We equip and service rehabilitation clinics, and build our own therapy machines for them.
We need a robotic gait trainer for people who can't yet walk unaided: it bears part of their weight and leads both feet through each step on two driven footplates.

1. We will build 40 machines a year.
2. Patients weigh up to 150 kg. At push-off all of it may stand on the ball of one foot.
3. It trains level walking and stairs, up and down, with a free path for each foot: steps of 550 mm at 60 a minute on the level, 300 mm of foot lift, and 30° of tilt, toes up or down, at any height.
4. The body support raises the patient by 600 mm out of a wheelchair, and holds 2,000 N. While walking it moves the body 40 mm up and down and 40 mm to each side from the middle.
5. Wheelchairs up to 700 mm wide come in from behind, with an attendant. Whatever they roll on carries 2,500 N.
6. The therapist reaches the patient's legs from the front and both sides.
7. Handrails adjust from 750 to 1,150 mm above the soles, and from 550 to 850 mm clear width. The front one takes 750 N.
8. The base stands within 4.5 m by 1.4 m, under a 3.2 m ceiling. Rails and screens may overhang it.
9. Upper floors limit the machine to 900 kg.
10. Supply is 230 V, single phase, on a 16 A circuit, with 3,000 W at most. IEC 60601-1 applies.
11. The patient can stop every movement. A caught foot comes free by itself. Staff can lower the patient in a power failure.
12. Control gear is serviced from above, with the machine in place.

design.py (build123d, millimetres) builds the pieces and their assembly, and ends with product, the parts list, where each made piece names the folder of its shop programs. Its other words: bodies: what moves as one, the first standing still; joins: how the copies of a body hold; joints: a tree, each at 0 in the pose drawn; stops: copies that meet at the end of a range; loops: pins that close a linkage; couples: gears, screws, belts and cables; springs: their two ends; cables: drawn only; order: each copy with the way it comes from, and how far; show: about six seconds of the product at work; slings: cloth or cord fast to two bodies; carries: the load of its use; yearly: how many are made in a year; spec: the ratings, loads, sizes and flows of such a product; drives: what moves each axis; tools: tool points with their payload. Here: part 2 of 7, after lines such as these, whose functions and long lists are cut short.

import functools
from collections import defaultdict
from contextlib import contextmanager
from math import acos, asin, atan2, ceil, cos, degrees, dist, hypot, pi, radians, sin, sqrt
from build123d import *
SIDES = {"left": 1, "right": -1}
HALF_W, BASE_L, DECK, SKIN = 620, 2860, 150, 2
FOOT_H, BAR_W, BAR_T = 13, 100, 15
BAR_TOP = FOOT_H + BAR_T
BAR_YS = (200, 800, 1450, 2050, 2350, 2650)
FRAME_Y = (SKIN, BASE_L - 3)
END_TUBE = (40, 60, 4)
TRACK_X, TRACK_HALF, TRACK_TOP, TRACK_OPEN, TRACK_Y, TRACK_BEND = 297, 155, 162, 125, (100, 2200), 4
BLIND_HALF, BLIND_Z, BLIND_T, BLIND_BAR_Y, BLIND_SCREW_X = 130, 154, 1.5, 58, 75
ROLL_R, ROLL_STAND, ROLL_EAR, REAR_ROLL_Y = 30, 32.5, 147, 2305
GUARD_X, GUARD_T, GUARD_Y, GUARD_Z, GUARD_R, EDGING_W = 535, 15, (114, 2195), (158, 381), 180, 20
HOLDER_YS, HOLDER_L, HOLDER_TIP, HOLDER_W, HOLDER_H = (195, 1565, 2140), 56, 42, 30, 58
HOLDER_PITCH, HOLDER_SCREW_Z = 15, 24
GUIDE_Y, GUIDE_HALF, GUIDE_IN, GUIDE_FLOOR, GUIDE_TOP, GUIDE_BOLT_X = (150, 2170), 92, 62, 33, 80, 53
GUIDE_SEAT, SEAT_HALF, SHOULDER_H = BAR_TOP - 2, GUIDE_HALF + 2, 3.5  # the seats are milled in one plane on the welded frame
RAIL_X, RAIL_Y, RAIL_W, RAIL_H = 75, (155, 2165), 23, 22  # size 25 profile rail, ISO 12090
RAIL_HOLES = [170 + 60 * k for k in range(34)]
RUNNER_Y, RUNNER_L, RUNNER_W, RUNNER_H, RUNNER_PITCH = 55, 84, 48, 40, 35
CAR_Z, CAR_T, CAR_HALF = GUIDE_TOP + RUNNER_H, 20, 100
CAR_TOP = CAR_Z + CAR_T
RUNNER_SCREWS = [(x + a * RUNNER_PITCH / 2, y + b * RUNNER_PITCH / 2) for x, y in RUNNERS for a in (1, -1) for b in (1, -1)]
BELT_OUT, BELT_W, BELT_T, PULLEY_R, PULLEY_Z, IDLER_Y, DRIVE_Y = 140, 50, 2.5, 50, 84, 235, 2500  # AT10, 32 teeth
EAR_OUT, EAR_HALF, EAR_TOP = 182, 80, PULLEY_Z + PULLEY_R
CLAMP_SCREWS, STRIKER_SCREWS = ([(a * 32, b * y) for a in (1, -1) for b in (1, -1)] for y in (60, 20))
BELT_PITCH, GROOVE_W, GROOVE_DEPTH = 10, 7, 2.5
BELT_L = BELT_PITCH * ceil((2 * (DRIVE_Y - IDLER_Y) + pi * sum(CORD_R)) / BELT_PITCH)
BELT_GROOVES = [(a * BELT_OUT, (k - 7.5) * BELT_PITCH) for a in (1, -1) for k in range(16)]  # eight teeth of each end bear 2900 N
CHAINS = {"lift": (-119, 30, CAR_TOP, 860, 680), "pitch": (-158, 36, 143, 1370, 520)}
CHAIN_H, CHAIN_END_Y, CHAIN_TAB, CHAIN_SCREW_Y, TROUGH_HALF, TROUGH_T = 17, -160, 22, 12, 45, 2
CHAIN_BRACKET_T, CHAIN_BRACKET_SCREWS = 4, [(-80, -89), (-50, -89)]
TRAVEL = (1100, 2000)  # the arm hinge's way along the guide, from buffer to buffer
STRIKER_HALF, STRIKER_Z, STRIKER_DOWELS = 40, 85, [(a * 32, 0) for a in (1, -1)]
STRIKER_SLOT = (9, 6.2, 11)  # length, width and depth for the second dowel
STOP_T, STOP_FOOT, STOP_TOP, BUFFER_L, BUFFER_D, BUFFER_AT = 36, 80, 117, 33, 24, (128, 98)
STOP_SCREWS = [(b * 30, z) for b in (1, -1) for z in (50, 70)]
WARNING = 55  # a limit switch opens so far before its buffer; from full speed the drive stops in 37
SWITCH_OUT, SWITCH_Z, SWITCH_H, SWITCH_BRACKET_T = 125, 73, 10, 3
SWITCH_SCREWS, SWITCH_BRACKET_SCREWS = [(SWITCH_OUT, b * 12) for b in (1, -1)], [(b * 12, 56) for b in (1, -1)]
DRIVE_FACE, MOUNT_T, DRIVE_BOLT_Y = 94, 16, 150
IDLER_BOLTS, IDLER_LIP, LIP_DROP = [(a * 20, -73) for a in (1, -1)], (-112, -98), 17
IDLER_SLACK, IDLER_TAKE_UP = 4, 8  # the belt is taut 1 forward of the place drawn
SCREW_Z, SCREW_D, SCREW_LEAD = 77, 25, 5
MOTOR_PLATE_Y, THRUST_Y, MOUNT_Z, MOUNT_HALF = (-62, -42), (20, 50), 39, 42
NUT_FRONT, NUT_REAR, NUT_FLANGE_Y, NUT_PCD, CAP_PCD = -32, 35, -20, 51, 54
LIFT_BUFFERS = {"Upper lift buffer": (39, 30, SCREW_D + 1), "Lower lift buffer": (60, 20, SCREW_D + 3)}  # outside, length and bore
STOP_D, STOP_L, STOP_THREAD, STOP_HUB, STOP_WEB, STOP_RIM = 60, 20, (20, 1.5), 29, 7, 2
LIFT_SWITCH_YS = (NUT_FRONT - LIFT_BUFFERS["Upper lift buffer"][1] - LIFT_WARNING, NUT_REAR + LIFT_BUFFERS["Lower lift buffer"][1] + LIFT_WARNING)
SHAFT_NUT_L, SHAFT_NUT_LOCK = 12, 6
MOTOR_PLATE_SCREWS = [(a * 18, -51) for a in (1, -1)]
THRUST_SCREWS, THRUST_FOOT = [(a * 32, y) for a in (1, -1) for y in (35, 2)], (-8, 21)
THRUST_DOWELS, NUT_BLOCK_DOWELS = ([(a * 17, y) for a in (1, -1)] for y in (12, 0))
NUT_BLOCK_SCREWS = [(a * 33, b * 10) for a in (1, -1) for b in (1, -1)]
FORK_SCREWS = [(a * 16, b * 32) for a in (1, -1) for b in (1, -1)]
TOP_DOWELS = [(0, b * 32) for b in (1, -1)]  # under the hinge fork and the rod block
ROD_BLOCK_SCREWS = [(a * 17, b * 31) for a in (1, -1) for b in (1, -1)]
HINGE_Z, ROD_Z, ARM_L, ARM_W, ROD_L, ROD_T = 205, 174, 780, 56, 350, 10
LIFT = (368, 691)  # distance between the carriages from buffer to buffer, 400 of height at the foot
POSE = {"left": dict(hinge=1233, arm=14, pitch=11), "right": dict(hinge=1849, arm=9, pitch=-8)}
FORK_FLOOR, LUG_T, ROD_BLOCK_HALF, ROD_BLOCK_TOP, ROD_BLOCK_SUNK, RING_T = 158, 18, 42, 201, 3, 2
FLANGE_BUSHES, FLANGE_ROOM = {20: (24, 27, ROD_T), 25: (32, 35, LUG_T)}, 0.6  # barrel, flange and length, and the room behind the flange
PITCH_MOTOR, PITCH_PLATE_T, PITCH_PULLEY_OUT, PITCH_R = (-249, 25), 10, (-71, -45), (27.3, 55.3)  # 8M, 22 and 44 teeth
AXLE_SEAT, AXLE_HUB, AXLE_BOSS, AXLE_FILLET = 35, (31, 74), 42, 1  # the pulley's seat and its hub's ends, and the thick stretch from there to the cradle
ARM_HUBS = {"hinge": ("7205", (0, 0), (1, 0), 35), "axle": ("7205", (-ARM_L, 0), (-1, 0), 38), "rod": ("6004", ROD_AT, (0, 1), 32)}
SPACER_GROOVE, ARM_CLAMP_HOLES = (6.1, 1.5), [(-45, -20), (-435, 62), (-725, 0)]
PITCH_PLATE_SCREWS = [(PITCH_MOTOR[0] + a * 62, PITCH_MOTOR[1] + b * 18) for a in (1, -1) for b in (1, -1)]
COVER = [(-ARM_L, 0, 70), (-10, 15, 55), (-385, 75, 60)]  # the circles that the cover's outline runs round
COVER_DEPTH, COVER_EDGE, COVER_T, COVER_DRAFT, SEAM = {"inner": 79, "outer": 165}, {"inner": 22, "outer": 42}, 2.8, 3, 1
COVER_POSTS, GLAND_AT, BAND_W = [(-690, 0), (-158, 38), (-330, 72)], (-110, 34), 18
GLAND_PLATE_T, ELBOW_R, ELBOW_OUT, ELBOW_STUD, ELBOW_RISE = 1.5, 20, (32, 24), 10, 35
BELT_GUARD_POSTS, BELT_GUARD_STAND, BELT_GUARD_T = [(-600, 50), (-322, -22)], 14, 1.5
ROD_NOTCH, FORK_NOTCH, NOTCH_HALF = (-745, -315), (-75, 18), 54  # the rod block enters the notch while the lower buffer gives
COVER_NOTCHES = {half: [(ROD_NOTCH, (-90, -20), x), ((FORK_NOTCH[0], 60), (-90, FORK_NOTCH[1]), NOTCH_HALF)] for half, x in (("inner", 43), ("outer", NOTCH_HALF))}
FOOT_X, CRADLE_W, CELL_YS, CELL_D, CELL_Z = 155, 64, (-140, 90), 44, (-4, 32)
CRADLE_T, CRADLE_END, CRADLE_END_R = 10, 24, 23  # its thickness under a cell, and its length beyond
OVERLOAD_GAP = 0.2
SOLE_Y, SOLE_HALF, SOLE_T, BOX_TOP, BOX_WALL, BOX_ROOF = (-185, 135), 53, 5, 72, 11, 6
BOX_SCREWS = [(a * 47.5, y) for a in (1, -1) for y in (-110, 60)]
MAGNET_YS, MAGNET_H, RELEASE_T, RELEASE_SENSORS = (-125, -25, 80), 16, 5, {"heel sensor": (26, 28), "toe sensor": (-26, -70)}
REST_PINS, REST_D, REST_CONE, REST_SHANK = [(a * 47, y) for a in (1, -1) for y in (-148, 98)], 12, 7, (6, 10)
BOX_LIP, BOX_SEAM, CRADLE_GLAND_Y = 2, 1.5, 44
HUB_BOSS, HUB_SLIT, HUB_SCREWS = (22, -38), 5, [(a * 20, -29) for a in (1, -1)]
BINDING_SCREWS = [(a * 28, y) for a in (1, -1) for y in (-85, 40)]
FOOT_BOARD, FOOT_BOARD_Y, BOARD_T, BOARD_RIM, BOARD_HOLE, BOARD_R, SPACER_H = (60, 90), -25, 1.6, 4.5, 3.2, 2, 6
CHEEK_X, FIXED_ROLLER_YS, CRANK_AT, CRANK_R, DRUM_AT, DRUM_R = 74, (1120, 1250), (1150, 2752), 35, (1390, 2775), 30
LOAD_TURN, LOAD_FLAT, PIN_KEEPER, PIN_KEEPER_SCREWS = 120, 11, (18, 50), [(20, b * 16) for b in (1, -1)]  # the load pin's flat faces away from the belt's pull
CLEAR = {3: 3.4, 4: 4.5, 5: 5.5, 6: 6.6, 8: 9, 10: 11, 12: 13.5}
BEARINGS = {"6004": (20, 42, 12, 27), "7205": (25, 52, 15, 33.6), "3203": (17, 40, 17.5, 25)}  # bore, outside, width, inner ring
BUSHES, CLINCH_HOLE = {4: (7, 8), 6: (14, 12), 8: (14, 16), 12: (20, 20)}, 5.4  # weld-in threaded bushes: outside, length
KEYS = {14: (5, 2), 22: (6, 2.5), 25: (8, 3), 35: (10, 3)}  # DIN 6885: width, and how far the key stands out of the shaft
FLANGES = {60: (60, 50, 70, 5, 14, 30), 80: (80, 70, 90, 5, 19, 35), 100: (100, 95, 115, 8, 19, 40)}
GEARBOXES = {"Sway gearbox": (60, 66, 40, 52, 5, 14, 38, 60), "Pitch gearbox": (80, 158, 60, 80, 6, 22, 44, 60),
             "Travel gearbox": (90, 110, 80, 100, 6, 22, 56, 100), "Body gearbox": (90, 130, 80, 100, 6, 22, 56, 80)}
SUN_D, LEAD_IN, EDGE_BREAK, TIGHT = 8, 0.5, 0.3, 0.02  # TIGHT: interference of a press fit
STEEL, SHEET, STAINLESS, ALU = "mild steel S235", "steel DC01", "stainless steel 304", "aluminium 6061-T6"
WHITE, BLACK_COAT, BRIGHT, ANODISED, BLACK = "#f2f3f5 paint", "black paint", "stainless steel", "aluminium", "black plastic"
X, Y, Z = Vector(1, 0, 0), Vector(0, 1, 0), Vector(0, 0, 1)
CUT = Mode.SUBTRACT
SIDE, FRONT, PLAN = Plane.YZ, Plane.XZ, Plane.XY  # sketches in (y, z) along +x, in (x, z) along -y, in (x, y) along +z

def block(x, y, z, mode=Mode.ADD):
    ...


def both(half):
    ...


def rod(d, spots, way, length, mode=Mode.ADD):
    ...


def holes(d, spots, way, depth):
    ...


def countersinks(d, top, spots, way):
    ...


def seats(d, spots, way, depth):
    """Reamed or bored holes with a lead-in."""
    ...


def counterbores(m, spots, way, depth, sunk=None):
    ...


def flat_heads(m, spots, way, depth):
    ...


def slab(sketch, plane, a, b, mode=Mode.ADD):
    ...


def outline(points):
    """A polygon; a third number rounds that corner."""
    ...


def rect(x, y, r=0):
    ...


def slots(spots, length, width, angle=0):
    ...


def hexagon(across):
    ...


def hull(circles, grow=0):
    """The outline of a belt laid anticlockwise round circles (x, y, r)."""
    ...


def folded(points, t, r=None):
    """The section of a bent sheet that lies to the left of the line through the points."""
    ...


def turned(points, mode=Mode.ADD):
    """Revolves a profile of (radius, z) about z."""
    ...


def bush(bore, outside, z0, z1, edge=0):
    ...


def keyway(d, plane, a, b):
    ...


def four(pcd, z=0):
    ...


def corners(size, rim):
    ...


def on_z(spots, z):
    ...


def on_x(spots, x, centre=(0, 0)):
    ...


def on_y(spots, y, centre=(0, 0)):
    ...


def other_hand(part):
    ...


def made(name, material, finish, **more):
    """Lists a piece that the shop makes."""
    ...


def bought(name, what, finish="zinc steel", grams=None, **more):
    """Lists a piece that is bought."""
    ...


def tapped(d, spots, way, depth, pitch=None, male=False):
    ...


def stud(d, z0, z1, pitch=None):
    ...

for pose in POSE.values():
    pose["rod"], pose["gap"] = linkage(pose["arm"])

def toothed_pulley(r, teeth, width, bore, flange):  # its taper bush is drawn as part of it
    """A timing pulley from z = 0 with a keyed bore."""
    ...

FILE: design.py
@made("Guard holder", ALU, WHITE)
def make_guard_holder():
    """Two upright tabs on a foot. One flush screw runs through the guard from the inner tab, at -x."""
    floor, foot, tip = GUARD_Z[0] - DECK, HOLDER_L / 2, HOLDER_TIP / 2
    with BuildPart() as p:
        slab(outline([(-foot, 0), (foot, 0), (foot, HOLDER_SCREW_Z, 40), (tip, HOLDER_H, 7), (-tip, HOLDER_H, 7), (-foot, HOLDER_SCREW_Z, 40)]), SIDE, *both(HOLDER_W / 2))
        block(both(GUARD_T / 2 + 0.15), both(HOLDER_L), (floor, HOLDER_H), CUT)
        counterbores(6, [(0, b * HOLDER_PITCH, floor) for b in (1, -1)], -Z, floor, 4)
        flat_heads(6, [(-HOLDER_W / 2, 0, HOLDER_SCREW_Z)], X, HOLDER_W / 2)
        holes(6, [(0, 0, HOLDER_SCREW_Z)], X, HOLDER_W / 2)
    return p.part


ROLLER_COVER = "spring-loaded roller cover, 260 mm band with cross stiffeners, 1.6 m of extension"


@bought("Cover roll", ROLLER_COVER, "#2f8fce plastic", 1100)
def make_cover_roll():
    """The spring roll in its brackets, whose backs are z = 0."""
    with BuildPart() as p:
        for a in (1, -1):
            block((a * (BLIND_HALF + 1), a * (ROLL_EAR + 8)), both(16), (0, 2))
            block((a * (BLIND_HALF + 1), a * (BLIND_HALF + 4)), both(16), (0, ROLL_STAND + 12))
        rod(2 * ROLL_R, [(-BLIND_HALF, 0, ROLL_STAND)], X, 2 * BLIND_HALF)
        rod(12, [(-BLIND_HALF - 2, 0, ROLL_STAND)], X, 2 * BLIND_HALF + 4)
        holes(CLEAR[4], [(a * ROLL_EAR, 0, 0) for a in (1, -1)], Z, 2)
    return p.part


FRONT_ROLL_Y = FRAME_Y[0] + END_TUBE[0] + ROLL_STAND
BLIND_L = {(side, "front"): q["hinge"] - q["gap"] - BLIND_BAR_Y - FRONT_ROLL_Y for side, q in POSE.items()}
BLIND_L |= {(side, "rear"): REAR_ROLL_Y - q["hinge"] - BLIND_BAR_Y for side, q in POSE.items()}
for side, end in BLIND_L:
    bought(f"{side.title()} {end} track band", ROLLER_COVER, "#2f8fce plastic", material="PVC", flexible=True)


@functools.cache
def make_track_band(side, end):
    """What is drawn off the roll, from the carriage's screws along +y."""
    with BuildPart() as p:
        block(both(BLIND_HALF), (-10, BLIND_L[side, end]), (0, BLIND_T))
        holes(CLEAR[5], [(a * BLIND_SCREW_X, 0, 0) for a in (1, -1)], Z, BLIND_T)
    return p.part


@made("Band bar", ALU, ANODISED)
def make_band_bar():
    with BuildPart() as p:
        block(both(BLIND_SCREW_X + 15), both(10), (0, BLIND_Z - CAR_TOP))
        holes(CLEAR[5], [(a * BLIND_SCREW_X, 0, 0) for a in (1, -1)], Z, BLIND_Z - CAR_TOP)
    return p.part


# ======================================================================== Guides and travel drives

STOP_YS = (TRAVEL[0] - STRIKER_HALF - BUFFER_L - STOP_T / 2, TRAVEL[1] + STRIKER_HALF + BUFFER_L + STOP_T / 2)
SWITCH_YS = (TRAVEL[0] - STRIKER_HALF + WARNING, TRAVEL[1] + STRIKER_HALF - WARNING)
GUIDE_BOLTS = [(a * GUIDE_BOLT_X, y) for a in (1, -1) for y in BAR_YS[:4]]
SHOULDER_X, SHOULDER_Z = RAIL_X + RAIL_W / 2, GUIDE_TOP + SHOULDER_H


def guide_section(bottom, seat):
    half = [(GUIDE_HALF, bottom), (GUIDE_HALF, SHOULDER_Z), *[(SHOULDER_X, z) for z in (SHOULDER_Z, seat) if seat < SHOULDER_Z], (GUIDE_IN, seat), (GUIDE_IN, GUIDE_FLOOR)]
    return half + [(-x, z) for x, z in half[::-1]]


@made("Guide beam", "aluminium 6063-T6", ANODISED)
def make_guide_beam():
    """The underside is faced; both rail seats and their shoulders are milled in one set-up."""
    with BuildPart() as p:
        slab(outline(guide_section(GUIDE_SEAT, GUIDE_TOP)), FRONT, -GUIDE_Y[1], -GUIDE_Y[0])
        for a in (1, -1):
            holes(6, [(a * RAIL_X, y, GUIDE_TOP) for y in RAIL_HOLES], -Z, 18)
            holes(8, [(a * GUIDE_HALF, y + v, z) for y in STOP_YS for v, z in STOP_SCREWS], X * -a, 22)
            holes(5, [(a * GUIDE_HALF, y + v, z) for y in SWITCH_YS for v, z in SWITCH_BRACKET_SCREWS], X * -a, 13)
        holes(CLEAR[8], on_z(GUIDE_BOLTS, GUIDE_FLOOR), -Z, GUIDE_FLOOR - GUIDE_SEAT)
    return p.part


def rail_section(play=0):
    w, h = RAIL_W / 2 + play, RAIL_H + play
    half = [(w, 0), (w, 8), (w - 3, 11), (w - 3, 14), (w, 17), (w, h)]
    return outline(half + [(-x, z) for x, z in half[::-1]])


@bought("Profile rail", "profile rail size 25, 2010 long", "steel", 6400)
def make_profile_rail():
    with BuildPart() as p:
        slab(rail_section(), FRONT, -RAIL_Y[1], -RAIL_Y[0])
        counterbores(6, [(0, y, RAIL_H) for y in RAIL_HOLES], -Z, RAIL_H, 9)
    return p.part


RUNNER_HOLES = four(RUNNER_PITCH * sqrt(2), RUNNER_H)


@bought("Runner block", "ball runner block size 25 with wipers", "steel", 510, threads=tapped(6, RUNNER_HOLES, -Z, 9))
def make_runner_block():
    with BuildPart() as p:
        block(both(RUNNER_W / 2), both(29), (5.5, RUNNER_H))
        block(both(RUNNER_W / 2 - 1), both(RUNNER_L / 2), (5.5, RUNNER_H - 1))
        slab(rail_section(0.05), FRONT, *both(RUNNER_L / 2), CUT)
        holes(6, RUNNER_HOLES, -Z, 9)
    return p.part


@made("Stop block", ALU, ANODISED)
def make_stop_block():
    """It stays 14 under the belt's teeth."""
    a, b, c, (low, high) = GUIDE_HALF, CAR_HALF + 2, BUFFER_AT[0] + 20, (42, 79)
    with BuildPart() as p:
        slab(outline([(a, low), (a + 18, low), (a + 18, 60, 8.5), (c, 80), (c, STOP_TOP), (b, STOP_TOP), (b, high, 8.5), (a, high)]), FRONT, *both(STOP_T / 2))
        block((a, a + 18), both(STOP_FOOT / 2), (low, high))
        holes(CLEAR[8], on_x(STOP_SCREWS, a), X, 18)
        holes(BUFFER_D, on_y([BUFFER_AT], -STOP_T / 2), Y, STOP_T)
    return p.part


@bought("Buffer", "hydraulic shock absorber M24x1.5, stroke 25, 220 J, with lock nut and button", "blackened steel", 330, threads=stud(BUFFER_D, -STOP_T, 0, 1.5))
def make_buffer():  # the rod is drawn as part of it, run out
    """It takes a leg at full speed (90 J) with the drive still pushing (67 J)."""
    with BuildPart() as p:
        bush(0, BUFFER_D, -105, 0, LEAD_IN)
        slab(hexagon(30), PLAN, -STOP_T - 8, -STOP_T)
        rod(8, [(0, 0, 0)], Z, BUFFER_L - 8)
        bush(0, 20, BUFFER_L - 8, BUFFER_L, 1)
    return p.part


@made("Striker", ALU, ANODISED)
def make_striker():
    """It hangs under the belt's ear, covers the limit switch from the warning to the end of the buffer's stroke, and lands on the buffer."""
    with BuildPart() as p:
        block(both(BELT_OUT - CAR_HALF), both(STRIKER_HALF), (STRIKER_Z, CAR_Z))
        holes(6, on_z(STRIKER_SCREWS, CAR_Z), -Z, 26)
        seats(6, on_z(STRIKER_DOWELS[:1], CAR_Z), -Z, CAR_Z - STRIKER_Z)
        slab(slots(STRIKER_DOWELS[1:], *STRIKER_SLOT[:2]), PLAN, CAR_Z - STRIKER_SLOT[2], CAR_Z, CUT)
    return p.part


@made("Switch bracket", STAINLESS, BRIGHT)
def make_switch_bracket():
    with BuildPart() as p:
        slab(folded([(SWITCH_OUT + 12, SWITCH_Z), (GUIDE_HALF, SWITCH_Z), (GUIDE_HALF, 46)], SWITCH_BRACKET_T), FRONT, *both(21))
        holes(CLEAR[5], on_x(SWITCH_BRACKET_SCREWS, GUIDE_HALF), X, SWITCH_BRACKET_T)
        holes(3, on_z(SWITCH_SCREWS, SWITCH_Z), -Z, SWITCH_BRACKET_T)
    return p.part


@bought("Limit switch", "flat inductive proximity switch 36 x 18 x 10, 5 mm range on all metals, 24 V, PNP, opens", BLACK, 20)
def make_limit_switch():
    """The striker passes 2 from its face, the lift screw's collar and stop nut 3."""
    with BuildPart() as p:
        slab(rect((SWITCH_OUT - 9, SWITCH_OUT + 9), both(18), 2), PLAN, 0, SWITCH_H)
        counterbores(3, on_z(SWITCH_SCREWS, SWITCH_H), -Z, SWITCH_H)
    return p.part


@made("Drive plate", ALU, ANODISED)
def make_drive_plate():
    """Its origin is on the gearbox's axis, in the face that takes the gearbox."""
    _, _, pilot, pcd, m, *_ = GEARBOXES["Travel gearbox"]
    z0, z1 = BAR_TOP - PULLEY_Z, 56
    half = [(DRIVE_BOLT_Y + 22, z0), (DRIVE_BOLT_Y + 22, z0 + 24), (DRIVE_BOLT_Y - 30, z0 + 24, 12), (60, z1)]
    with BuildPart() as p:
        slab(outline(half + [(-q[0], *q[1:]) for q in half[::-1]]), SIDE, 0, MOUNT_T)
        seats(pilot, [(0, 0, 0)], X, MOUNT_T)
        counterbores(m, on_x(four(pcd), MOUNT_T), -X, MOUNT_T)
        holes(CLEAR[8], [(MOUNT_T / 2, b * DRIVE_BOLT_Y, z0) for b in (1, -1)], Z, 24)
    return p.part


@bought("Drive pulley", "timing pulley AT10, 32 teeth, for a 50 mm belt, with taper clamp bush, bore 22 with keyway", ANODISED, 1050)
def make_drive_pulley():
    with BuildPart() as p:
        toothed_pulley(PULLEY_R, 32, ARM_W, 22, 3)
    return p.part


@bought("Travel belt", f"open-ended timing belt 50 AT10, cut to {BELT_L}, polyurethane with steel cords", "black rubber", 1400, material="TPU")
def make_travel_belt():  # its ends meet under the clamp; the cut and the teeth are left off
    wheels = [(IDLER_Y, 0, PULLEY_R), (DRIVE_Y, 0, PULLEY_R)]
    with BuildPart() as p:
        slab(hull(wheels, BELT_T), SIDE, *both(BELT_W / 2))
        slab(hull(wheels), SIDE, *both(BELT_W / 2), CUT)
    return p.part


def bearing_pair(size):
    """Two bearing seats in a roller as wide as the arm, with a shoulder between them."""
    _, outside, width, _ = BEARINGS[size]
    for a in (1, -1):
        seats(outside - TIGHT, [(0, 0, a * ARM_W / 2)], Z * -a, width)
    holes(outside - 6, [(0, 0, -ARM_W / 2)], Z, ARM_W)


def through_bore(size, centre, way, r):
    """One plain seat for two bearings, and a thread for the set screw of the spacer between them."""
    for a in (1, -1):
        seats(BEARINGS[size][1] - TIGHT, on_x([centre], a * ARM_W / 2), X * -a, ARM_W)
    holes(6, [(0, *centre)], Vector(0, *way), r + 1)


@made("Idler", ALU, ANODISED)
def make_idler():
    a, b = ARM_W / 2, BELT_W / 2 + 0.5
    with BuildPart() as p:
        turned([(0, -a), (PULLEY_R + 3, -a), (PULLEY_R + 3, -b), (PULLEY_R, -b), (PULLEY_R, b), (PULLEY_R + 3, b), (PULLEY_R + 3, a), (0, a)])
        bearing_pair("6004")
    return p.part


JAW = ARM_W / 2 + RING_T  # half the gap of a fork round a hub and the flanges of its bushes
JACK_Z = FOOT_H + BAR_T / 2 - PULLEY_Z


@made("Idler fork", ALU, ANODISED)
def make_idler_fork():
    """Its origin is on the idler's axis. A jack screw in the lip bears on the cross bar and tensions the belt."""
    z0, (a, b) = BAR_TOP - PULLEY_Z, IDLER_LIP
    with BuildPart() as p:
        slab(outline([(a, z0 - LIP_DROP), (b, z0 - LIP_DROP), (b, z0, 10.5), (18, z0), (18, 19, 17), (-20, 19, 17), (-52, z0 + 24, 11), (a, z0 + 24, 8)]), SIDE, *both(JAW + ROD_T))
        holes(8, [(0, a, JACK_Z)], Y, 25)
        slab(rect(both(JAW), (-55, 60), 8.5), PLAN, z0, 20, CUT)
        slab(slots([(x, y + (IDLER_TAKE_UP - IDLER_SLACK) / 2) for x, y in IDLER_BOLTS], CLEAR[8] - 1 + IDLER_SLACK + IDLER_TAKE_UP, CLEAR[8], 90), PLAN, z0, z0 + 24, CUT)
        seats(FLANGE_BUSHES[20][0], [(JAW + ROD_T, 0, 0)], -X, 2 * (JAW + ROD_T))
    return p.part


TROUGH_SCREW_YS, CHAIN_FLOOR = (BAR_YS[0], BAR_YS[2], BAR_YS[3]), BAR_TOP + TROUGH_T
chain_screws = lambda kind, y: [(CHAINS[kind][0] + a * (CHAINS[kind][1] / 2 - 6), y + CHAIN_SCREW_Y) for a in (1, -1)]
chain_end = lambda side, kind: POSE[side]["hinge"] - POSE[side]["gap"] * (kind == "lift") + CHAIN_END_Y
chain_loop = lambda side, kind: (chain_end(side, kind) + CHAINS[kind][3] - CHAINS[kind][4]) / 2


@made("Chain trough", "galvanised steel DX51D", "zinc steel")
def make_chain_trough():
    """It has the holes for both sides."""
    with BuildPart() as p:
        slab(folded([(-TROUGH_HALF, 25), (-TROUGH_HALF, 0), (TROUGH_HALF, 0), (TROUGH_HALF, 25)], TROUGH_T, 3), FRONT, -BAR_YS[3] - BAR_W / 2, -GUIDE_Y[0])
        holes(CLEAR[5], [(0, y, 0) for y in TROUGH_SCREW_YS], Z, TROUGH_T)
        holes(CLINCH_HOLE, [(a * (x + BELT_OUT), y, 0) for a in (1, -1) for kind in CHAINS for x, y in chain_screws(kind, CHAINS[kind][3])], Z, TROUGH_T)
    return p.part


for side in SIDES:
    for kind, name in (("pitch", "drag chain"), ("lift", "lift chain")):
        bought(f"{side.title()} {name}", f"drag chain {CHAIN_H} x {CHAINS[kind][1]}, bend radius 48, with end brackets and strain relief combs", BLACK, 300, material="PA6", flexible=True)

@functools.cache
def make_drag_chain(side, kind):
    """From its fixed end forward, round the loop and back to the carriage."""
    (out, width, top, fixed, _), y, end = CHAINS[kind], chain_loop(side, kind), chain_end(side, kind)
    r, tab = (top - CHAIN_FLOOR) / 2, top - (2 if kind == "lift" else CHAIN_H)
    run = lambda inset: folded([(end, top - inset), (y - r + inset, top - inset), (y - r + inset, CHAIN_FLOOR + inset), (fixed, CHAIN_FLOOR + inset)], CHAIN_H - 2 * inset, r - CHAIN_H + inset - 0.5)
    with BuildPart() as p:
        slab(run(0), SIDE, *both(width / 2))
        slab(run(2), SIDE, *both(width / 2 - 3), CUT)
        for start, z in ((fixed, CHAIN_FLOOR), (end, tab)):
            block(both(width / 2), (start, start + CHAIN_TAB), (z, z + 2))
            holes(CLEAR[4], [(x - out, v, z) for x, v in chain_screws(kind, start)], Z, 2)
    return p.part


@made("Chain bracket", STAINLESS, BRIGHT)
def make_chain_bracket():
    """The lift chain hangs under it; it is turned over for the right side."""
    (out, width, *_), (x, y) = CHAINS["lift"], CHAIN_BRACKET_SCREWS[1]
    a, b, end = out - width / 2 - 2, out + width / 2 + 2, CHAIN_END_Y
    with BuildPart() as p:
        slab(outline([(a, end, 4), (b, end, 4), (x + 10, y - 10, 4), (x + 10, y + 9, 4), (-CAR_HALF, y + 9, 4), (a, end + 40, 4)]), PLAN, *both(CHAIN_BRACKET_T / 2))
        holes(CLEAR[5], on_z(CHAIN_BRACKET_SCREWS, CHAIN_BRACKET_T / 2), -Z, CHAIN_BRACKET_T)
        holes(4, on_z(chain_screws("lift", end), CHAIN_BRACKET_T / 2), -Z, CHAIN_BRACKET_T)
    return p.part


# ======================================================================== Carriages and lift screw

def carriage_plate(dowels):
    slab(rect(both(CAR_HALF), both(CAR_HALF), 8), PLAN, 0, CAR_T)
    counterbores(6, on_z(RUNNER_SCREWS, CAR_T), -Z, CAR_T, 7)
    seats(6, on_z(TOP_DOWELS, CAR_T), -Z, 11)
    seats(6, on_z(dowels, CAR_T), -Z, CAR_T)


@made("Main carriage", ALU, ANODISED)
def make_main_carriage():
    """One ear takes the belt's teeth, and the other's finger the drag chain, so that it serves on both sides."""
    out, width, top, *_ = CHAINS["pitch"]
    inner = -out - width / 2 - 3
    finger = outline([(EAR_OUT, 10 - EAR_HALF), (EAR_OUT, CHAIN_END_Y, 4), (inner, CHAIN_END_Y, 4), (inner, -EAR_HALF, 8.5), (inner - 15, -EAR_HALF), (inner - 15, 10 - EAR_HALF)])
    with BuildPart() as p:
        carriage_plate(NUT_BLOCK_DOWELS)
        for a in (1, -1):
            slab(rect((a * (CAR_HALF - 8), a * EAR_OUT), both(EAR_HALF), 5), PLAN, 0, EAR_TOP - CAR_Z)
            slab(finger if a > 0 else finger.mirror(Plane.YZ), PLAN, 0, top - CHAIN_H - CAR_Z)
        slab(slots(BELT_GROOVES, BELT_W + GROOVE_W, GROOVE_W), PLAN, EAR_TOP - CAR_Z - GROOVE_DEPTH, EAR_TOP - CAR_Z, CUT)
        fillet([e for e in p.edges().filter_by(Axis.Z) if abs(abs(e.center().X) - CAR_HALF) + abs(abs(e.center().Y) - EAR_HALF) < 0.1], 8.5)
        counterbores(6, on_z(RUNNER_SCREWS, CAR_T), -Z, CAR_T, 7)
        counterbores(8, on_z(NUT_BLOCK_SCREWS, CAR_T), -Z, CAR_T, 9)
        holes(8, on_z(FORK_SCREWS, 0), Z, CAR_T)
        holes(5, [(a * BLIND_SCREW_X, BLIND_BAR_Y, 0) for a in (1, -1)], Z, CAR_T)
        holes(6, [(a * BELT_OUT + x, y, 0) for a in (1, -1) for x, y in CLAMP_SCREWS], Z, CAR_T)
        holes(CLEAR[6], [(a * BELT_OUT + x, y, 0) for a in (1, -1) for x, y in STRIKER_SCREWS], Z, CAR_T)
        seats(6, [(a * BELT_OUT + x, y, EAR_TOP - CAR_Z) for a in (1, -1) for x, y in STRIKER_DOWELS], -Z, EAR_TOP - CAR_Z)
        holes(4, [(a * x, y, 0) for a in (1, -1) for x, y in chain_screws("pitch", CHAIN_END_Y)], Z, CAR_T)
        holes(3, [(x, y, 0) for _, x in SWITCH_SCREWS for y in LIFT_SWITCH_YS], Z, 9)
    return p.part


@made("Belt clamp", ALU, ANODISED)
def make_belt_clamp():
    with BuildPart() as p:
        slab(rect(both(BELT_OUT - CAR_HALF - 0.5), both(EAR_HALF - 2), 4), PLAN, 0, 8)
        flat_heads(6, on_z(CLAMP_SCREWS + STRIKER_SCREWS, 8), -Z, 8)
    return p.part


@made("Second carriage", ALU, ANODISED)
def make_second_carriage():
    with BuildPart() as p:
        carriage_plate(THRUST_DOWELS)
        counterbores(6, on_z(MOTOR_PLATE_SCREWS, CAR_T), -Z, CAR_T, 7)
        counterbores(8, on_z(THRUST_SCREWS, CAR_T), -Z, CAR_T, 9)
        holes(8, on_z(ROD_BLOCK_SCREWS, 0), Z, CAR_T)
        holes(5, [(a * x, y, 0) for a in (1, -1) for x, y in [(BLIND_SCREW_X, -BLIND_BAR_Y), *CHAIN_BRACKET_SCREWS]], Z, CAR_T)
    return p.part


MOUNT_TOP = CAR_Z - SCREW_Z


def screw_mount(y):
    """A block that hangs under a carriage; its origin is on the screw's axis."""
    low = MOUNT_Z - SCREW_Z
    slab(outline([(-MOUNT_HALF, low, 4), (MOUNT_HALF, low, 4), (MOUNT_HALF, MOUNT_TOP), (-MOUNT_HALF, MOUNT_TOP)]), FRONT, -y[1], -y[0])


@made("Lift motor plate", ALU, ANODISED)
def make_lift_motor_plate():
    _, pilot, pcd, m, *_ = FLANGES[80]
    with BuildPart() as p:
        screw_mount(MOTOR_PLATE_Y)
        seats(pilot, [(0, MOTOR_PLATE_Y[0], 0)], Y, 3.5)
        holes(46, [(0, MOTOR_PLATE_Y[0], 0)], Y, 20)
        holes(m, on_y(four(pcd), MOTOR_PLATE_Y[0]), Y, 20)
        holes(6, on_z(MOTOR_PLATE_SCREWS, MOUNT_TOP), -Z, 18)
    return p.part


@made("Thrust block", ALU, ANODISED)
def make_thrust_block():
    _, outside, width, _ = BEARINGS["3203"]
    with BuildPart() as p:
        screw_mount(THRUST_Y)
        block(both(MOUNT_HALF), (THRUST_FOOT[0], THRUST_Y[0]), (MOUNT_TOP - THRUST_FOOT[1], MOUNT_TOP))
        seats(outside - TIGHT, [(0, THRUST_Y[1], 0)], -Y, width)
        holes(outside - 6, [(0, THRUST_Y[1], 0)], -Y, 30)
        holes(7, [(MOUNT_HALF, THRUST_FRONT - SHAFT_NUT_L + SHAFT_NUT_LOCK, 0)], -X, 2 * MOUNT_HALF)  # a key reaches the shaft nut's locking screw through it
        holes(5, on_y(four(CAP_PCD), THRUST_Y[1]), -Y, 16)
        holes(8, on_z(THRUST_SCREWS, MOUNT_TOP), -Z, 24)
        seats(6, on_z(THRUST_DOWELS, MOUNT_TOP), -Z, THRUST_FOOT[1])
    return p.part


@made("Thrust cap", STAINLESS, BRIGHT)
def make_thrust_cap():
    with BuildPart() as p:
        slab(rect(both(28), both(28), 8), PLAN, 0, 5)
        holes(33, [(0, 0, 0)], Z, 5)
        holes(CLEAR[5], four(CAP_PCD), Z, 5)
    return p.part


@made("Nut block", ALU, ANODISED)
def make_nut_block():
    """The lower buffer is bonded to its rear face."""
    with BuildPart() as p:
        screw_mount((NUT_FLANGE_Y, NUT_REAR))
        seats(40, [(0, NUT_FLANGE_Y, 0)], Y, NUT_REAR - NUT_FLANGE_Y)
        holes(6, on_y(four(NUT_PCD), NUT_FLANGE_Y), Y, 20)
        holes(8, on_z(NUT_BLOCK_SCREWS, MOUNT_TOP), -Z, 24)
        seats(6, on_z(NUT_BLOCK_DOWELS, MOUNT_TOP), -Z, 14)
    return p.part


BALL_SCREW = "ball screw 25 x 5 with flange nut DIN 69051, ends machined"
SCREW_END, THRUST_FRONT = LIFT[1] + NUT_REAR + LIFT_BUFFERS["Lower lift buffer"][1], THRUST_Y[1] - BEARINGS["3203"][2]
SCREW_TIP = SCREW_END + STOP_L - 0.5


@bought("Ball screw", BALL_SCREW, "steel", 2600, threads=stud(17, 18, THRUST_FRONT, 1) + stud(STOP_THREAD[0], SCREW_END, SCREW_TIP, STOP_THREAD[1]) + tapped(8, [(0, 0, SCREW_TIP)], -Z, 20))
def make_ball_screw():
    with BuildPart() as p:
        bush(0, 14, -14, 20, LEAD_IN)
        bush(0, 17, 18, THRUST_Y[1])
        bush(0, SCREW_D, THRUST_Y[1], SCREW_END, LEAD_IN)
        bush(0, STOP_THREAD[0], SCREW_END - 1, SCREW_TIP, LEAD_IN)
        holes(8, [(0, 0, SCREW_TIP)], -Z, 20)
    return p.part


@bought("Ball nut", BALL_SCREW, "steel", 480)
def make_ball_nut():
    with BuildPart() as p:
        bush(SCREW_D + 0.1, 39.98, NUT_FRONT, NUT_REAR, LEAD_IN)
        bush(30, 62, NUT_FRONT, NUT_FLANGE_Y)
        holes(CLEAR[6], four(NUT_PCD, NUT_FRONT), Z, 12)
    return p.part


@bought("Stop collar", f"heavy clamp collar {SCREW_D} x {STOP_D} x {STOP_L}", "blackened steel", 360)
def make_stop_collar():
    with BuildPart() as p:
        bush(SCREW_D, STOP_D, -STOP_L, 0, LEAD_IN)
        block((0, STOP_D / 2), both(0.8), (-STOP_L, 0), CUT)
    return p.part


@made("Stop nut", "aluminium 7075-T6", ANODISED, threads=tapped(STOP_THREAD[0], [(0, 0, 0)], Z, STOP_L, STOP_THREAD[1]))
def make_stop_nut():
    """A light cup, so that the screw's free end doesn't whirl. Its web lands on the lower buffer and its rim works the limit switch; the cap's screw, of another pitch, only locks it."""
    with BuildPart() as p:
        bush(STOP_THREAD[0], STOP_D, 0, STOP_L, LEAD_IN)
        with BuildSketch(PLAN.offset(STOP_WEB)):
            Circle(STOP_D / 2 - STOP_RIM)
            Circle(STOP_HUB / 2, mode=CUT)
        extrude(amount=STOP_L - STOP_WEB, mode=CUT)
        holes(5.5, [(a * 22.5, 0, 0) for a in (1, -1)], Z, STOP_L)  # for a pin spanner
    return p.part


for name, (d, length, bore) in LIFT_BUFFERS.items():
    bought(name, f"polyurethane buffer ring {d} x {bore} x {length}, 95 Shore A", "#b5482a rubber", material="TPU")


@functools.cache
def make_lift_buffer(name):
    """The upper one turns with the collar. The lower one stands still, clear of the screw, and gives 6 mm at most. Each also brakes the screw by rubbing."""
    d, length, bore = LIFT_BUFFERS[name]
    with BuildPart() as p:
        bush(bore, d, 0, length, 1)
    return p.part


@bought("Shaft nut", "precision lock nut M17x1 with radial locking screw", "blackened steel", 35, threads=tapped(17, [(0, 0, 0)], Z, SHAFT_NUT_L, 1))
def make_shaft_nut():
    with BuildPart() as p:
        slab(hexagon(24), PLAN, 0, SHAFT_NUT_L - 2)
        bush(0, 24, SHAFT_NUT_L - 2, SHAFT_NUT_L)
        holes(17, [(0, 0, 0)], Z, SHAFT_NUT_L)
        slab(Pos(0, SHAFT_NUT_LOCK) * hexagon(2), FRONT, 10, 12, CUT)  # the locking screw's socket
    return p.part


@bought("Coupling", "bellows clamp coupling 40 x 50, bores 19 and 14, 18 N m", ANODISED, 130)
def make_coupling():
    with BuildPart() as p:
        bush(0, 40, -44, 6, LEAD_IN)
        for z in (-26, -22, -18, -14):
            turned([(16, z), (20, z), (20, z + 2), (16, z + 2)], CUT)
        holes(19, [(0, 0, -44)], Z, 20)
        holes(14, [(0, 0, 6)], -Z, 22)
    return p.part


@made("Hinge fork", ALU, ANODISED)
def make_hinge_fork():
    """Its origin is on the hinge's axis."""
    z0, floor = CAR_TOP - HINGE_Z, FORK_FLOOR - HINGE_Z
    with BuildPart() as p:
        slab(hull([(0, 0, 27), (-40, z0 + 4, 4), (40, z0 + 4, 4)]), SIDE, *both(JAW + LUG_T))
        block(both(JAW), both(50), (floor, 30), CUT)
        seats(FLANGE_BUSHES[25][0], [(JAW + LUG_T, 0, 0)], -X, 2 * (JAW + LUG_T))
        counterbores(8, on_z(FORK_SCREWS, floor), -Z, floor - z0, 8)
        seats(6, on_z(TOP_DOWELS, z0), Z, floor - z0)
    return p.part


@made("Rod block", ALU, ANODISED)
def make_rod_block():
    """Its origin is on the pivot's axis."""
    z = (CAR_TOP - ROD_Z, ROD_BLOCK_TOP - ROD_Z)
    with BuildPart() as p:
        block(both(ARM_W / 2), both(ROD_BLOCK_HALF), z)
        chamfer(p.edges().filter_by(Axis.X).group_by(Axis.Z)[-1], 2)
        through_bore("6004", (0, 0), (1, 0), ROD_BLOCK_HALF)
        counterbores(8, on_z(ROD_BLOCK_SCREWS, z[1]), -Z, z[1] - z[0], ROD_BLOCK_SUNK)
        seats(6, on_z(TOP_DOWELS, z[0]), Z, 14)
    return p.part


# ======================================================================== Pivots: pin, spacer, two bearings, two flange bushes and a cap

CAP_T = 4


def pivot_pin(d, grip):
    """The head bears at z = 0; the shank is 0.5 short of the grip so that the cap clamps."""
    r, head = (d - 0.02) / 2, d / 2 + 4
    with BuildPart() as p:
        turned([(0, -CAP_T), (head - LEAD_IN, -CAP_T), (head, LEAD_IN - CAP_T), (head, 0), (r, 0), (r, grip - 1.5), (r - 1, grip - 0.5), (0, grip - 0.5)])
        holes(8, [(0, 0, grip - 0.5)], -Z, 22)
    return p.part


def spacer(bore, outside, length):
    with BuildPart() as p:
        bush(bore + 0.2, outside, 0, length, 0.3)
    return p.part


def end_cap(outside):
    with BuildPart() as p:
        bush(CLEAR[8], outside, 0, CAP_T)
    return p.part


@made("Rod pin", "alloy steel 42CrMo4", "nickel")
def make_rod_pin():
    return pivot_pin(20, 2 * (JAW + ROD_T))


@made("Hinge pin", "alloy steel 42CrMo4", "nickel")
def make_hinge_pin():
    return pivot_pin(25, 2 * (JAW + LUG_T))


@made("Roller pin", "alloy steel 42CrMo4", "nickel")
def make_roller_pin():
    return pivot_pin(20, 2 * (CHEEK_X + MOUNT_T))


def flange_bush(bore):
    """It is pressed into a cheek from the inside, at z = 0. Its chamfered flange leads the hub in with play, and the cap then draws it onto the inner ring."""
    (barrel, flange, length), r, face, back = FLANGE_BUSHES[bore], bore / 2, -RING_T, -FLANGE_ROOM
    a, b = (barrel + TIGHT) / 2, flange / 2
    with BuildPart() as p:
        turned([(r + LEAD_IN, face), (b - EDGE_BREAK, face), (b, face + EDGE_BREAK), (b, back), (a, back), (a, length - LEAD_IN), (a - LEAD_IN, length), (r + LEAD_IN, length), (r, length - LEAD_IN), (r, face + LEAD_IN)])
    return p.part


@made("Flange bush 20", "stainless steel 303", BRIGHT)
def make_flange_bush_20():
    return flange_bush(20)


@made("Flange bush 25", "stainless steel 303", BRIGHT)
def make_flange_bush_25():
    return flange_bush(25)


LOAD_HEAD = 10


@bought("Load pin", "load measuring pin 20 x 180, 5 kN, with keeper slot and amplifier 24 V, 0 to 5 V", BRIGHT, 500, threads=tapped(8, [(0, 0, 2 * (CHEEK_X + MOUNT_T) - 0.5)], -Z, 22))
def make_load_pin():
    """As the rear roller's axle it reads the belt's pull, square to the slot in its head."""
    with BuildPart() as p:
        add(make_roller_pin())
        bush(0, 28, -LOAD_HEAD, -1, LEAD_IN)
        bush(0, 22, -CAP_T - 25, 1 - LOAD_HEAD, 1)
        block((LOAD_FLAT, 15), both(15), (-CAP_T - 0.2, 0), CUT)
    return p.part


@made("Pin keeper", STAINLESS, BRIGHT)
def make_pin_keeper():
    """Its edge lies in the load pin's slot, as to DIN 15058, and clocks it within a degree."""
    with BuildPart() as p:
        slab(rect((LOAD_FLAT, LOAD_FLAT + PIN_KEEPER[0]), both(PIN_KEEPER[1] / 2), 2), PLAN, 0, CAP_T)
        holes(CLEAR[5], on_z(PIN_KEEPER_SCREWS, 0), Z, CAP_T)
    return p.part


@made("Spacer 20", "stainless steel 303", BRIGHT)
def make_spacer_20():
    return spacer(20, 26, ARM_W - 2 * BEARINGS["6004"][2])


def inner_spacer(stock=0):
    with BuildPart() as p:
        bush(25.2, 32, -stock, ARM_W - 2 * BEARINGS["7205"][2] + stock, 0.3)
    return p.part


@made("Spacer 25", "stainless steel 303", BRIGHT)
def make_spacer_25():
    """It is ground together with its outer spacer, to one length within 0.005, so that the bearings keep the preload ground into them."""
    return inner_spacer()


def outer_spacer(size, stock=0):
    """The shoulder between two outer rings. A set screw stands in its groove."""
    (_, outside, width, _), (wide, deep) = BEARINGS[size], SPACER_GROOVE
    r, end = outside / 2 - 1.5 * TIGHT, ARM_W / 2 - width + stock
    half = [(outside / 2 - 3.5, end), (r - LEAD_IN, end), (r, end - LEAD_IN), (r, wide / 2), (outside / 2 - deep, wide / 2)]
    with BuildPart() as p:
        turned(half + [(x, -z) for x, z in half[::-1]])
    return p.part


@made("Outer spacer 52", "stainless steel 303", BRIGHT)
def make_outer_spacer_52():
    return outer_spacer("7205")


@made("Outer spacer 42", "stainless steel 303", BRIGHT)
def make_outer_spacer_42():
    return outer_spacer("6004")


@made("Roller sleeve", "stainless steel 303", BRIGHT)
def make_roller_sleeve():
    return spacer(20, 26, CHEEK_X - ARM_W / 2)


@made("Cap 20", STAINLESS, BRIGHT)
def make_cap_20():
    return end_cap(28)


@made("Cap 25", STAINLESS, BRIGHT)
def make_cap_25():
    return end_cap(33)


# ======================================================================== Arm

@made("Lift rod", STAINLESS, BRIGHT)
def make_lift_rod():
    with BuildPart() as p:
        with BuildSketch(SIDE.offset(-ROD_T / 2)) as s:
            with Locations((ROD_L / 2, 0)):
                Rectangle(ROD_L, 26)
            with Locations((0, 0), (ROD_L, 0)):
                Circle(17)
            fillet([v for v in s.vertices() if abs(abs(v.Y) - 13) < 0.01], 20)
        extrude(amount=ROD_T)
        seats(FLANGE_BUSHES[20][0], [(ROD_T / 2, y, 0) for y in (0, ROD_L)], -X, ROD_T)
    return p.part


@made("Arm", ALU, ANODISED)
def make_arm():
    """Each pair of bearings sits in one plain bore, and all three are bored through in one clamping, with a screw beside each."""
    (y, z), belly = PITCH_MOTOR, (-235, 28, 70)
    hinge, axle, pivot = ((*centre, r) for _, centre, _, r in ARM_HUBS.values())
    with BuildPart() as p:
        slab(hull([axle, belly, hinge, belly, pivot]), SIDE, *both(ARM_W / 2))
        for window in (rect((y - 45, y + 45), (z - 42, z + 42), 8.5), hull([(-135, 10, 20), (-62, 5, 15)]),
                       hull([(-640, 5, 18), (-460, 20, 35)]), hull([(-385, 8, 22), (-345, 8, 22)])):
            slab(window, SIDE, *both(ARM_W / 2), CUT)
        for sizes in ARM_HUBS.values():
            through_bore(*sizes)
        holes(CLEAR[6], on_x(ARM_CLAMP_HOLES, ARM_W / 2), -X, ARM_W)
        for a in (1, -1):
            holes(8, on_x(PITCH_PLATE_SCREWS, a * ARM_W / 2), X * -a, 20)
            holes(8, on_x(COVER_POSTS, a * ARM_W / 2), X * -a, 20)
            holes(5, on_x(BELT_GUARD_POSTS, a * ARM_W / 2), X * -a, 14)
    return p.part


@made("Pitch motor plate", ALU, ANODISED)
def make_pitch_motor_plate():
    """Its origin is on the gearbox's axis; slots tension the belt."""
    _, _, pilot, pcd, m, *_ = GEARBOXES["Pitch gearbox"]
    with BuildPart() as p:
        slab(rect(both(75), both(40), 8), PLAN, 0, PITCH_PLATE_T)
        seats(pilot, [(0, 0, 0)], Z, PITCH_PLATE_T)
        holes(CLEAR[m], four(pcd), Z, PITCH_PLATE_T)
        slab(slots([(y - PITCH_MOTOR[0], z - PITCH_MOTOR[1]) for y, z in PITCH_PLATE_SCREWS], 15, CLEAR[8]), PLAN, 0, PITCH_PLATE_T, CUT)
    return p.part


PULLEY_W = PITCH_PULLEY_OUT[1] - PITCH_PULLEY_OUT[0]


@bought("Motor pulley", "timing pulley 8M, 22 teeth, for a 21 mm belt, with taper clamp bush, bore 22 with keyway", "blackened steel", 320)
def make_motor_pulley():
    with BuildPart() as p:
        toothed_pulley(PITCH_R[0], 22, PULLEY_W, 22, 3)
    return p.part


@bought("Axle pulley", f"steel timing pulley 8M, 44 teeth, for a 21 mm belt, with taper clamp bush 2012, bore {AXLE_SEAT} with keyway", "blackened steel", 1500)
def make_axle_pulley():
    """Its bush holds 480 N m by friction, so that the key doesn't hammer; the key alone would bear toe-off at 127 MPa."""
    a, b = (z + PITCH_PULLEY_OUT[1] for z in AXLE_HUB)
    with BuildPart() as p:
        bush(AXLE_SEAT, 72, a, b, LEAD_IN)
        toothed_pulley(PITCH_R[1], 44, PULLEY_W, AXLE_SEAT, 0)
        countersinks(AXLE_SEAT, AXLE_SEAT + 2 * AXLE_FILLET, [(0, 0, b)], -Z)
        keyway(AXLE_SEAT, PLAN, a, b)
    return p.part


@bought("Pitch belt", "polyurethane timing belt 1328-8M-21 with carbon cords, 4.7 kN working pull", "black rubber", 120, material="TPU")
def make_pitch_belt():  # the teeth are left off
    wheels = [(*PITCH_MOTOR, PITCH_R[0]), (-ARM_L, 0, PITCH_R[1])]
    with BuildPart() as p:
        slab(hull(wheels, BELT_T), SIDE, *both(10.5))
        slab(hull(wheels), SIDE, *both(10.5), CUT)
    return p.part


@made("Belt guard", STAINLESS, BRIGHT)
def make_belt_guard():
    """It stands between the rods' opening in the cover and the belt."""
    with BuildPart() as p:
        slab(outline([(-678, -59, 4), (-200, -41, 4), (-200, -14, 4), (-322, -14, 4), (-322, 60, 4), (-678, 60, 4)]), SIDE, *both(BELT_GUARD_T / 2))
        holes(CLEAR[5], on_x(BELT_GUARD_POSTS, BELT_GUARD_T / 2), -X, BELT_GUARD_T)
    return p.part


@bought("Guard spacer", f"hex spacer M5 x {BELT_GUARD_STAND}, male and female", threads=stud(5, -8, 0) + tapped(5, [(0, 0, BELT_GUARD_STAND)], -Z, 10))
def make_guard_spacer():
    with BuildPart() as p:
        slab(hexagon(8), PLAN, 0, BELT_GUARD_STAND)
        rod(5, [(0, 0, 0)], -Z, 8)
        holes(5, [(0, 0, BELT_GUARD_STAND)], -Z, 10)
    return p.part


AXLE_END = TRACK_X - FOOT_X + CRADLE_W / 2
AXLE_KEYS = {"Pulley key": (AXLE_SEAT, 52, 40, 8), "Cradle key": (25, TRACK_X - FOOT_X, 50, 7)}  # shaft, middle, length and height
AXLE_SEATS = [(24.98, 0.5 - ARM_W / 2, ARM_W / 2), (AXLE_SEAT - 0.02, ARM_W / 2 + 2, AXLE_HUB[1]), (24.98, AXLE_END - CRADLE_W, AXLE_END - 0.5)]  # bearings, pulley and cradle


def key_section(name):
    """The key's outline, and the radii of its floor and top."""
    d, z, length, height = AXLE_KEYS[name]
    return slots([(0, z)], length, KEYS[d][0], 90), d / 2 + KEYS[d][1] - height, d / 2 + KEYS[d][1]


def foot_axle(stock=0):
    (r, a, b), (seat, c, d), (_, e, end) = ((size / 2 + stock, *ends) for size, *ends in AXLE_SEATS)
    with BuildPart() as p:
        turned([(0, a), (r - 1, a), (r, a + 1), (r, b, AXLE_FILLET), (16.5, b), (seat, c), (seat, d, AXLE_FILLET), (AXLE_BOSS / 2, d), (AXLE_BOSS / 2, e), (r, e, AXLE_FILLET), (r, end - 1), (r - 1, end), (0, end)])
        holes(8, [(0, 0, a)], Z, 22)
        holes(8, [(0, 0, end)], -Z, 22)
        for shape, floor, top in map(key_section, AXLE_KEYS):
            slab(shape, SIDE, floor, top, CUT)
    return p.part


@made("Foot axle", "alloy steel 42CrMo4", "nickel")
def make_foot_axle():
    """z runs inboard from the middle of the arm. It is ground from tempered bar; the pulley's seat sees 40 MPa of bending and 24 of torsion."""
    return foot_axle()


for name, (d, _, length, height) in AXLE_KEYS.items():
    bought(name, f"parallel key DIN 6885 A {KEYS[d][0]} x {height} x {length}", "steel")


@functools.cache
def make_key(name):  # it is tight in its P9 keyway, and drawn size on size
    shape, floor, top = key_section(name)
    with BuildPart() as p:
        slab(shape, SIDE, floor, top)
    return p.part


def cover_body(half, inset=0, skirt=0):
    """A cover half as a solid, drafted from the seam along +x; the skirt runs on past the seam."""
    depth, edge = COVER_DEPTH[half] - inset, COVER_EDGE[half] - inset
    with BuildPart() as p:
        extrude(SIDE.offset(SEAM - skirt) * hull(COVER, skirt * sin(radians(COVER_DRAFT)) - inset), amount=depth - SEAM + skirt, taper=COVER_DRAFT)
        fillet(p.faces().sort_by(Axis.X)[-1].edges(), edge)
    return p.part


def cover_half(half):
    depth = COVER_DEPTH[half]
    with BuildPart() as p:
        add(cover_body(half))
        add(cover_body(half, COVER_T), mode=CUT)
        for ys, zs, x in COVER_NOTCHES[half]:  # the inner half stays shut under the belt
            block((0, x), ys, zs, CUT)
        holes(CLEAR[5], on_x(COVER_POSTS, depth), -X, 5)
        if half == "inner":
            holes(AXLE_BOSS + 3, [(depth, -ARM_L, 0)], -X, 5)
            holes(16.5, on_x([GLAND_AT], depth), -X, 5)
    return p.part


@made("Left outer cover", "ABS", "#f4f5f7 plastic")
def make_left_outer_cover():
    return cover_half("outer")


@made("Right outer cover", "ABS", "#f4f5f7 plastic")
def make_right_outer_cover():
    return other_hand(make_left_outer_cover())


@made("Right inner cover", "ABS", "#f4f5f7 plastic")
def make_right_inner_cover():
    return cover_half("inner")


@made("Left inner cover", "ABS", "#f4f5f7 plastic")
def make_left_inner_cover():
    return other_hand(make_right_inner_cover())


@made("Gland plate", STAINLESS, BRIGHT)
def make_gland_plate():
    with BuildPart() as p:
        slab(rect(both(35), both(22), 4), PLAN, 0, GLAND_PLATE_T)
        holes(16.5, [(0, 0, 0)], Z, GLAND_PLATE_T)
    return p.part


@bought("Seam band", "EPDM T-profile 18 mm, 1.3 m", "black rubber", 70, material="rubber EPDM")
def make_seam_band():
    with BuildPart() as p:
        slab(hull(COVER, 2), SIDE, *both(BAND_W / 2))
        slab(hull(COVER), SIDE, *both(BAND_W / 2), CUT)
        slab(hull(COVER), SIDE, *both(SEAM))
        slab(hull(COVER, -5), SIDE, *both(SEAM), CUT)
        block(both(BAND_W), (ROD_NOTCH[0], 60), (-90, FORK_NOTCH[1]), CUT)
    return p.part


post_length = lambda half: COVER_DEPTH[half] - COVER_T - ARM_W / 2
for half in COVER_DEPTH:
    bought(f"{half.title()} cover post", "hex spacer 13 mm, M8 stud and M5 thread, cut to length", ANODISED, material=ALU, threads=stud(8, -12, 0) + tapped(5, [(0, 0, post_length(half))], -Z, 14))


@functools.cache
def make_cover_post(half):
    with BuildPart() as p:
        slab(hexagon(13), PLAN, 0, post_length(half))
        rod(8, [(0, 0, 0)], -Z, 12)
        holes(5, [(0, 0, post_length(half))], -Z, 14)
    return p.part

# ======================================================================== Foot; its origin is on the axle

def cradle_blank():
    (toe, heel), z, top, (boss, low) = CELL_YS, CELL_Z[0], CELL_Z[1] - OVERLOAD_GAP, HUB_BOSS
    under = z - CRADLE_T
    with BuildPart() as p:
        slab(outline([(toe - CRADLE_END, under), (-70, under, 30), (-20, low, 10), (boss, low, 2), (boss, under, 8.5), (heel + CRADLE_END, under), (heel + CRADLE_END, z), (heel - 32, z, 8.5), (heel - 37, top, 4),
                      (toe + 40, top, 4), (toe + 32, z, 8.5), (toe - CRADLE_END, z)]), SIDE, *both(CRADLE_W / 2))
        holes(25, [(CRADLE_W / 2, 0, 0)], -X, CRADLE_W)
        for a in (1, -1):
            countersinks(25, 25 + 2 * AXLE_FILLET, [(a * CRADLE_W / 2, 0, 0)], X * -a)
        keyway(25, SIDE, *both(CRADLE_W / 2))
        holes(CLEAR[10], [(0, y, z) for y in CELL_YS], -Z, CRADLE_T)
        holes(CLEAR[8], on_y(HUB_SCREWS, boss), -Y, boss)
        holes(8, on_y(HUB_SCREWS, 0), -Y, 23)
        holes(16, [(0, CRADLE_GLAND_Y, under)], Z, ELBOW_STUD + 4.5)
        holes(9, [(0, CRADLE_GLAND_Y, z)], Z, top - z)
    return p.part


@made("Cradle", ALU, ANODISED)
def make_cradle():
    """Two M8 screws draw the slit hub tight on the axle, so that the key doesn't hammer. Its flat back is the sole plate's overload stop, in load and in roll."""
    with BuildPart() as p:
        add(cradle_blank())
        fillet([e for end in (0, -1) for e in p.edges().filter_by(Axis.Z).group_by(Axis.Y)[end]], CRADLE_END_R)
        block(both(CRADLE_W / 2), both(HUB_SLIT / 2), (HUB_BOSS[1], 0), CUT)
    return p.part


CELL_H = CELL_Z[1] - CELL_Z[0]


LOAD_CELL = "moment-compensated column load cell 5 kN, for 80 N m and 2 kN across, 350 ohm, 44 x 36, M10"


@bought("Load cell", LOAD_CELL, "blackened steel", 300, threads=tapped(10, [(0, 0, 0)], Z, 15) + tapped(10, [(0, 0, CELL_H)], -Z, 15))
def make_load_cell():
    """A step on one toe pin gives it 2 kN, and the two share 92 N m of roll. Its M10 keeps each whole end face shut up to 130 N m."""
    with BuildPart() as p:
        bush(0, CELL_D, 0, CELL_H, LEAD_IN)
        holes(10, [(0, 0, 0)], Z, 15)
        holes(10, [(0, 0, CELL_H)], -Z, 15)
    return p.part


def sole_shape(grow, r):
    w, (a, b), c = SOLE_HALF + grow, (SOLE_Y[0] - grow, SOLE_Y[1] + grow), 30 + 0.6 * grow
    half = [(w - c, a), (w, a + c), (w, b - c), (w - c, b)]
    return outline([(x, y, r) for x, y in half] + [(-x, y, r) for x, y in half[::-1]])


FOOT_BOARD_SCREWS = [(x, FOOT_BOARD_Y + y) for x, y in corners(FOOT_BOARD, BOARD_RIM)]
CELL_WIRE_HOLES = [(0, CELL_YS[0] + 33), (0, CELL_YS[1] - 33)]
BOX_Z = CELL_Z[1] + SOLE_T


@made("Sole plate", STAINLESS, BRIGHT)
def make_sole_plate():
    with BuildPart() as p:
        slab(sole_shape(BOX_LIP, 5), PLAN, 0, SOLE_T)
        holes(CLEAR[10], [(0, y, 0) for y in CELL_YS], Z, SOLE_T)
        holes(9, on_z(CELL_WIRE_HOLES[:1], 0), Z, SOLE_T)
        slab(slots([(0, (CRADLE_GLAND_Y + CELL_WIRE_HOLES[1][1]) / 2)], CELL_WIRE_HOLES[1][1] - CRADLE_GLAND_Y + 9, 9, 90), PLAN, 0, SOLE_T, CUT)
        holes(CLEAR[4], on_z(BOX_SCREWS, 0), Z, SOLE_T)
        holes(3, on_z(FOOT_BOARD_SCREWS, 0), Z, SOLE_T)
    return p.part


@made("Foot box wall", ALU, ANODISED)
def make_foot_box_wall():
    """Two stand between sole plate and lid, and meet in a seam at toe and heel. The rest pins' ends locate them."""
    top = BOX_TOP - BOX_ROOF
    with BuildPart() as p:
        slab(sole_shape(0, 2), PLAN, BOX_Z, top)
        slab(sole_shape(-BOX_WALL, 9), PLAN, BOX_Z, top, CUT)
        block((-SOLE_HALF, BOX_SEAM / 2), SOLE_Y, (BOX_Z, top), CUT)
        holes(CLEAR[4], on_z(BOX_SCREWS[:2], top), -Z, top - BOX_Z)
        holes(CLEAR[REST_SHANK[0]], on_z(REST_PINS[:2], top), -Z, REST_SHANK[1] - BOX_ROOF + 2)
    return p.part


@made("Foot box lid", ALU, ANODISED)
def make_foot_box_lid():
    with BuildPart() as p:
        slab(sole_shape(BOX_LIP, 5), PLAN, BOX_TOP - BOX_ROOF, BOX_TOP)
        holes(4, on_z(BOX_SCREWS, BOX_TOP), -Z, BOX_ROOF)
        holes(6, [(0, y, BOX_TOP) for y in MAGNET_YS], -Z, BOX_ROOF)
        holes(8, on_z(RELEASE_SENSORS.values(), BOX_TOP), -Z, BOX_ROOF)
        seats(REST_SHANK[0], on_z(REST_PINS, BOX_TOP), -Z, BOX_ROOF)
    return p.part


def board(size):
    with BuildPart() as p:
        slab(rect(both(size[0] / 2), both(size[1] / 2), BOARD_R), PLAN, 0, BOARD_T)
        holes(BOARD_HOLE, on_z(corners(size, BOARD_RIM), 0), Z, BOARD_T)
    return p.part


@made("Foot board", "FR4", "green plastic")
def make_foot_board():
    return board(FOOT_BOARD)


@bought("Pot magnet", "rubber-coated pot magnet 40 x 16, M6 stud, 80 N", BLACK, 110, threads=stud(6, -8, 0))
def make_pot_magnet():
    """Three draw the plate onto its pins. They let it go at 240 N of pull, 330 N of shear or 13 N m of roll."""
    with BuildPart() as p:
        bush(0, 40, 0, MAGNET_H, 1)
        rod(6, [(0, 0, 0)], -Z, 8)
    return p.part


@made("Rest pin", "stainless steel 303", BRIGHT)
def make_rest_pin():
    """Four bear the patient at the corners of the sole; their cones locate the plate, and lift it when it is pushed aside."""
    r, length, cone = (REST_SHANK[0] + TIGHT) / 2, REST_SHANK[1], REST_CONE / 2
    with BuildPart() as p:
        turned([(0, -length), (r - LEAD_IN, -length), (r, LEAD_IN - length), (r, 0), (REST_D / 2, 0), (REST_D / 2, MAGNET_H), (cone, MAGNET_H), (1, MAGNET_H + cone - 1), (0, MAGNET_H + cone - 1)])
    return p.part


@bought("Release sensor", "inductive proximity switch M8x1, 24 V, PNP", "nickel", 12, threads=stud(8, -14, 0, 1))
def make_release_sensor():
    with BuildPart() as p:
        bush(0, 8, -14, MAGNET_H - 1)
        slab(hexagon(13), PLAN, 0, 4)
    return p.part


@made("Release plate", STEEL, "nickel")
def make_release_plate():
    with BuildPart() as p:
        slab(sole_shape(BOX_LIP + 1, 8), PLAN, 0, RELEASE_T)
        holes(REST_CONE + 0.2, on_z(REST_PINS, 0), Z, RELEASE_T)
        holes(5, on_z(BINDING_SCREWS, 0), Z, RELEASE_T)
    return p.part
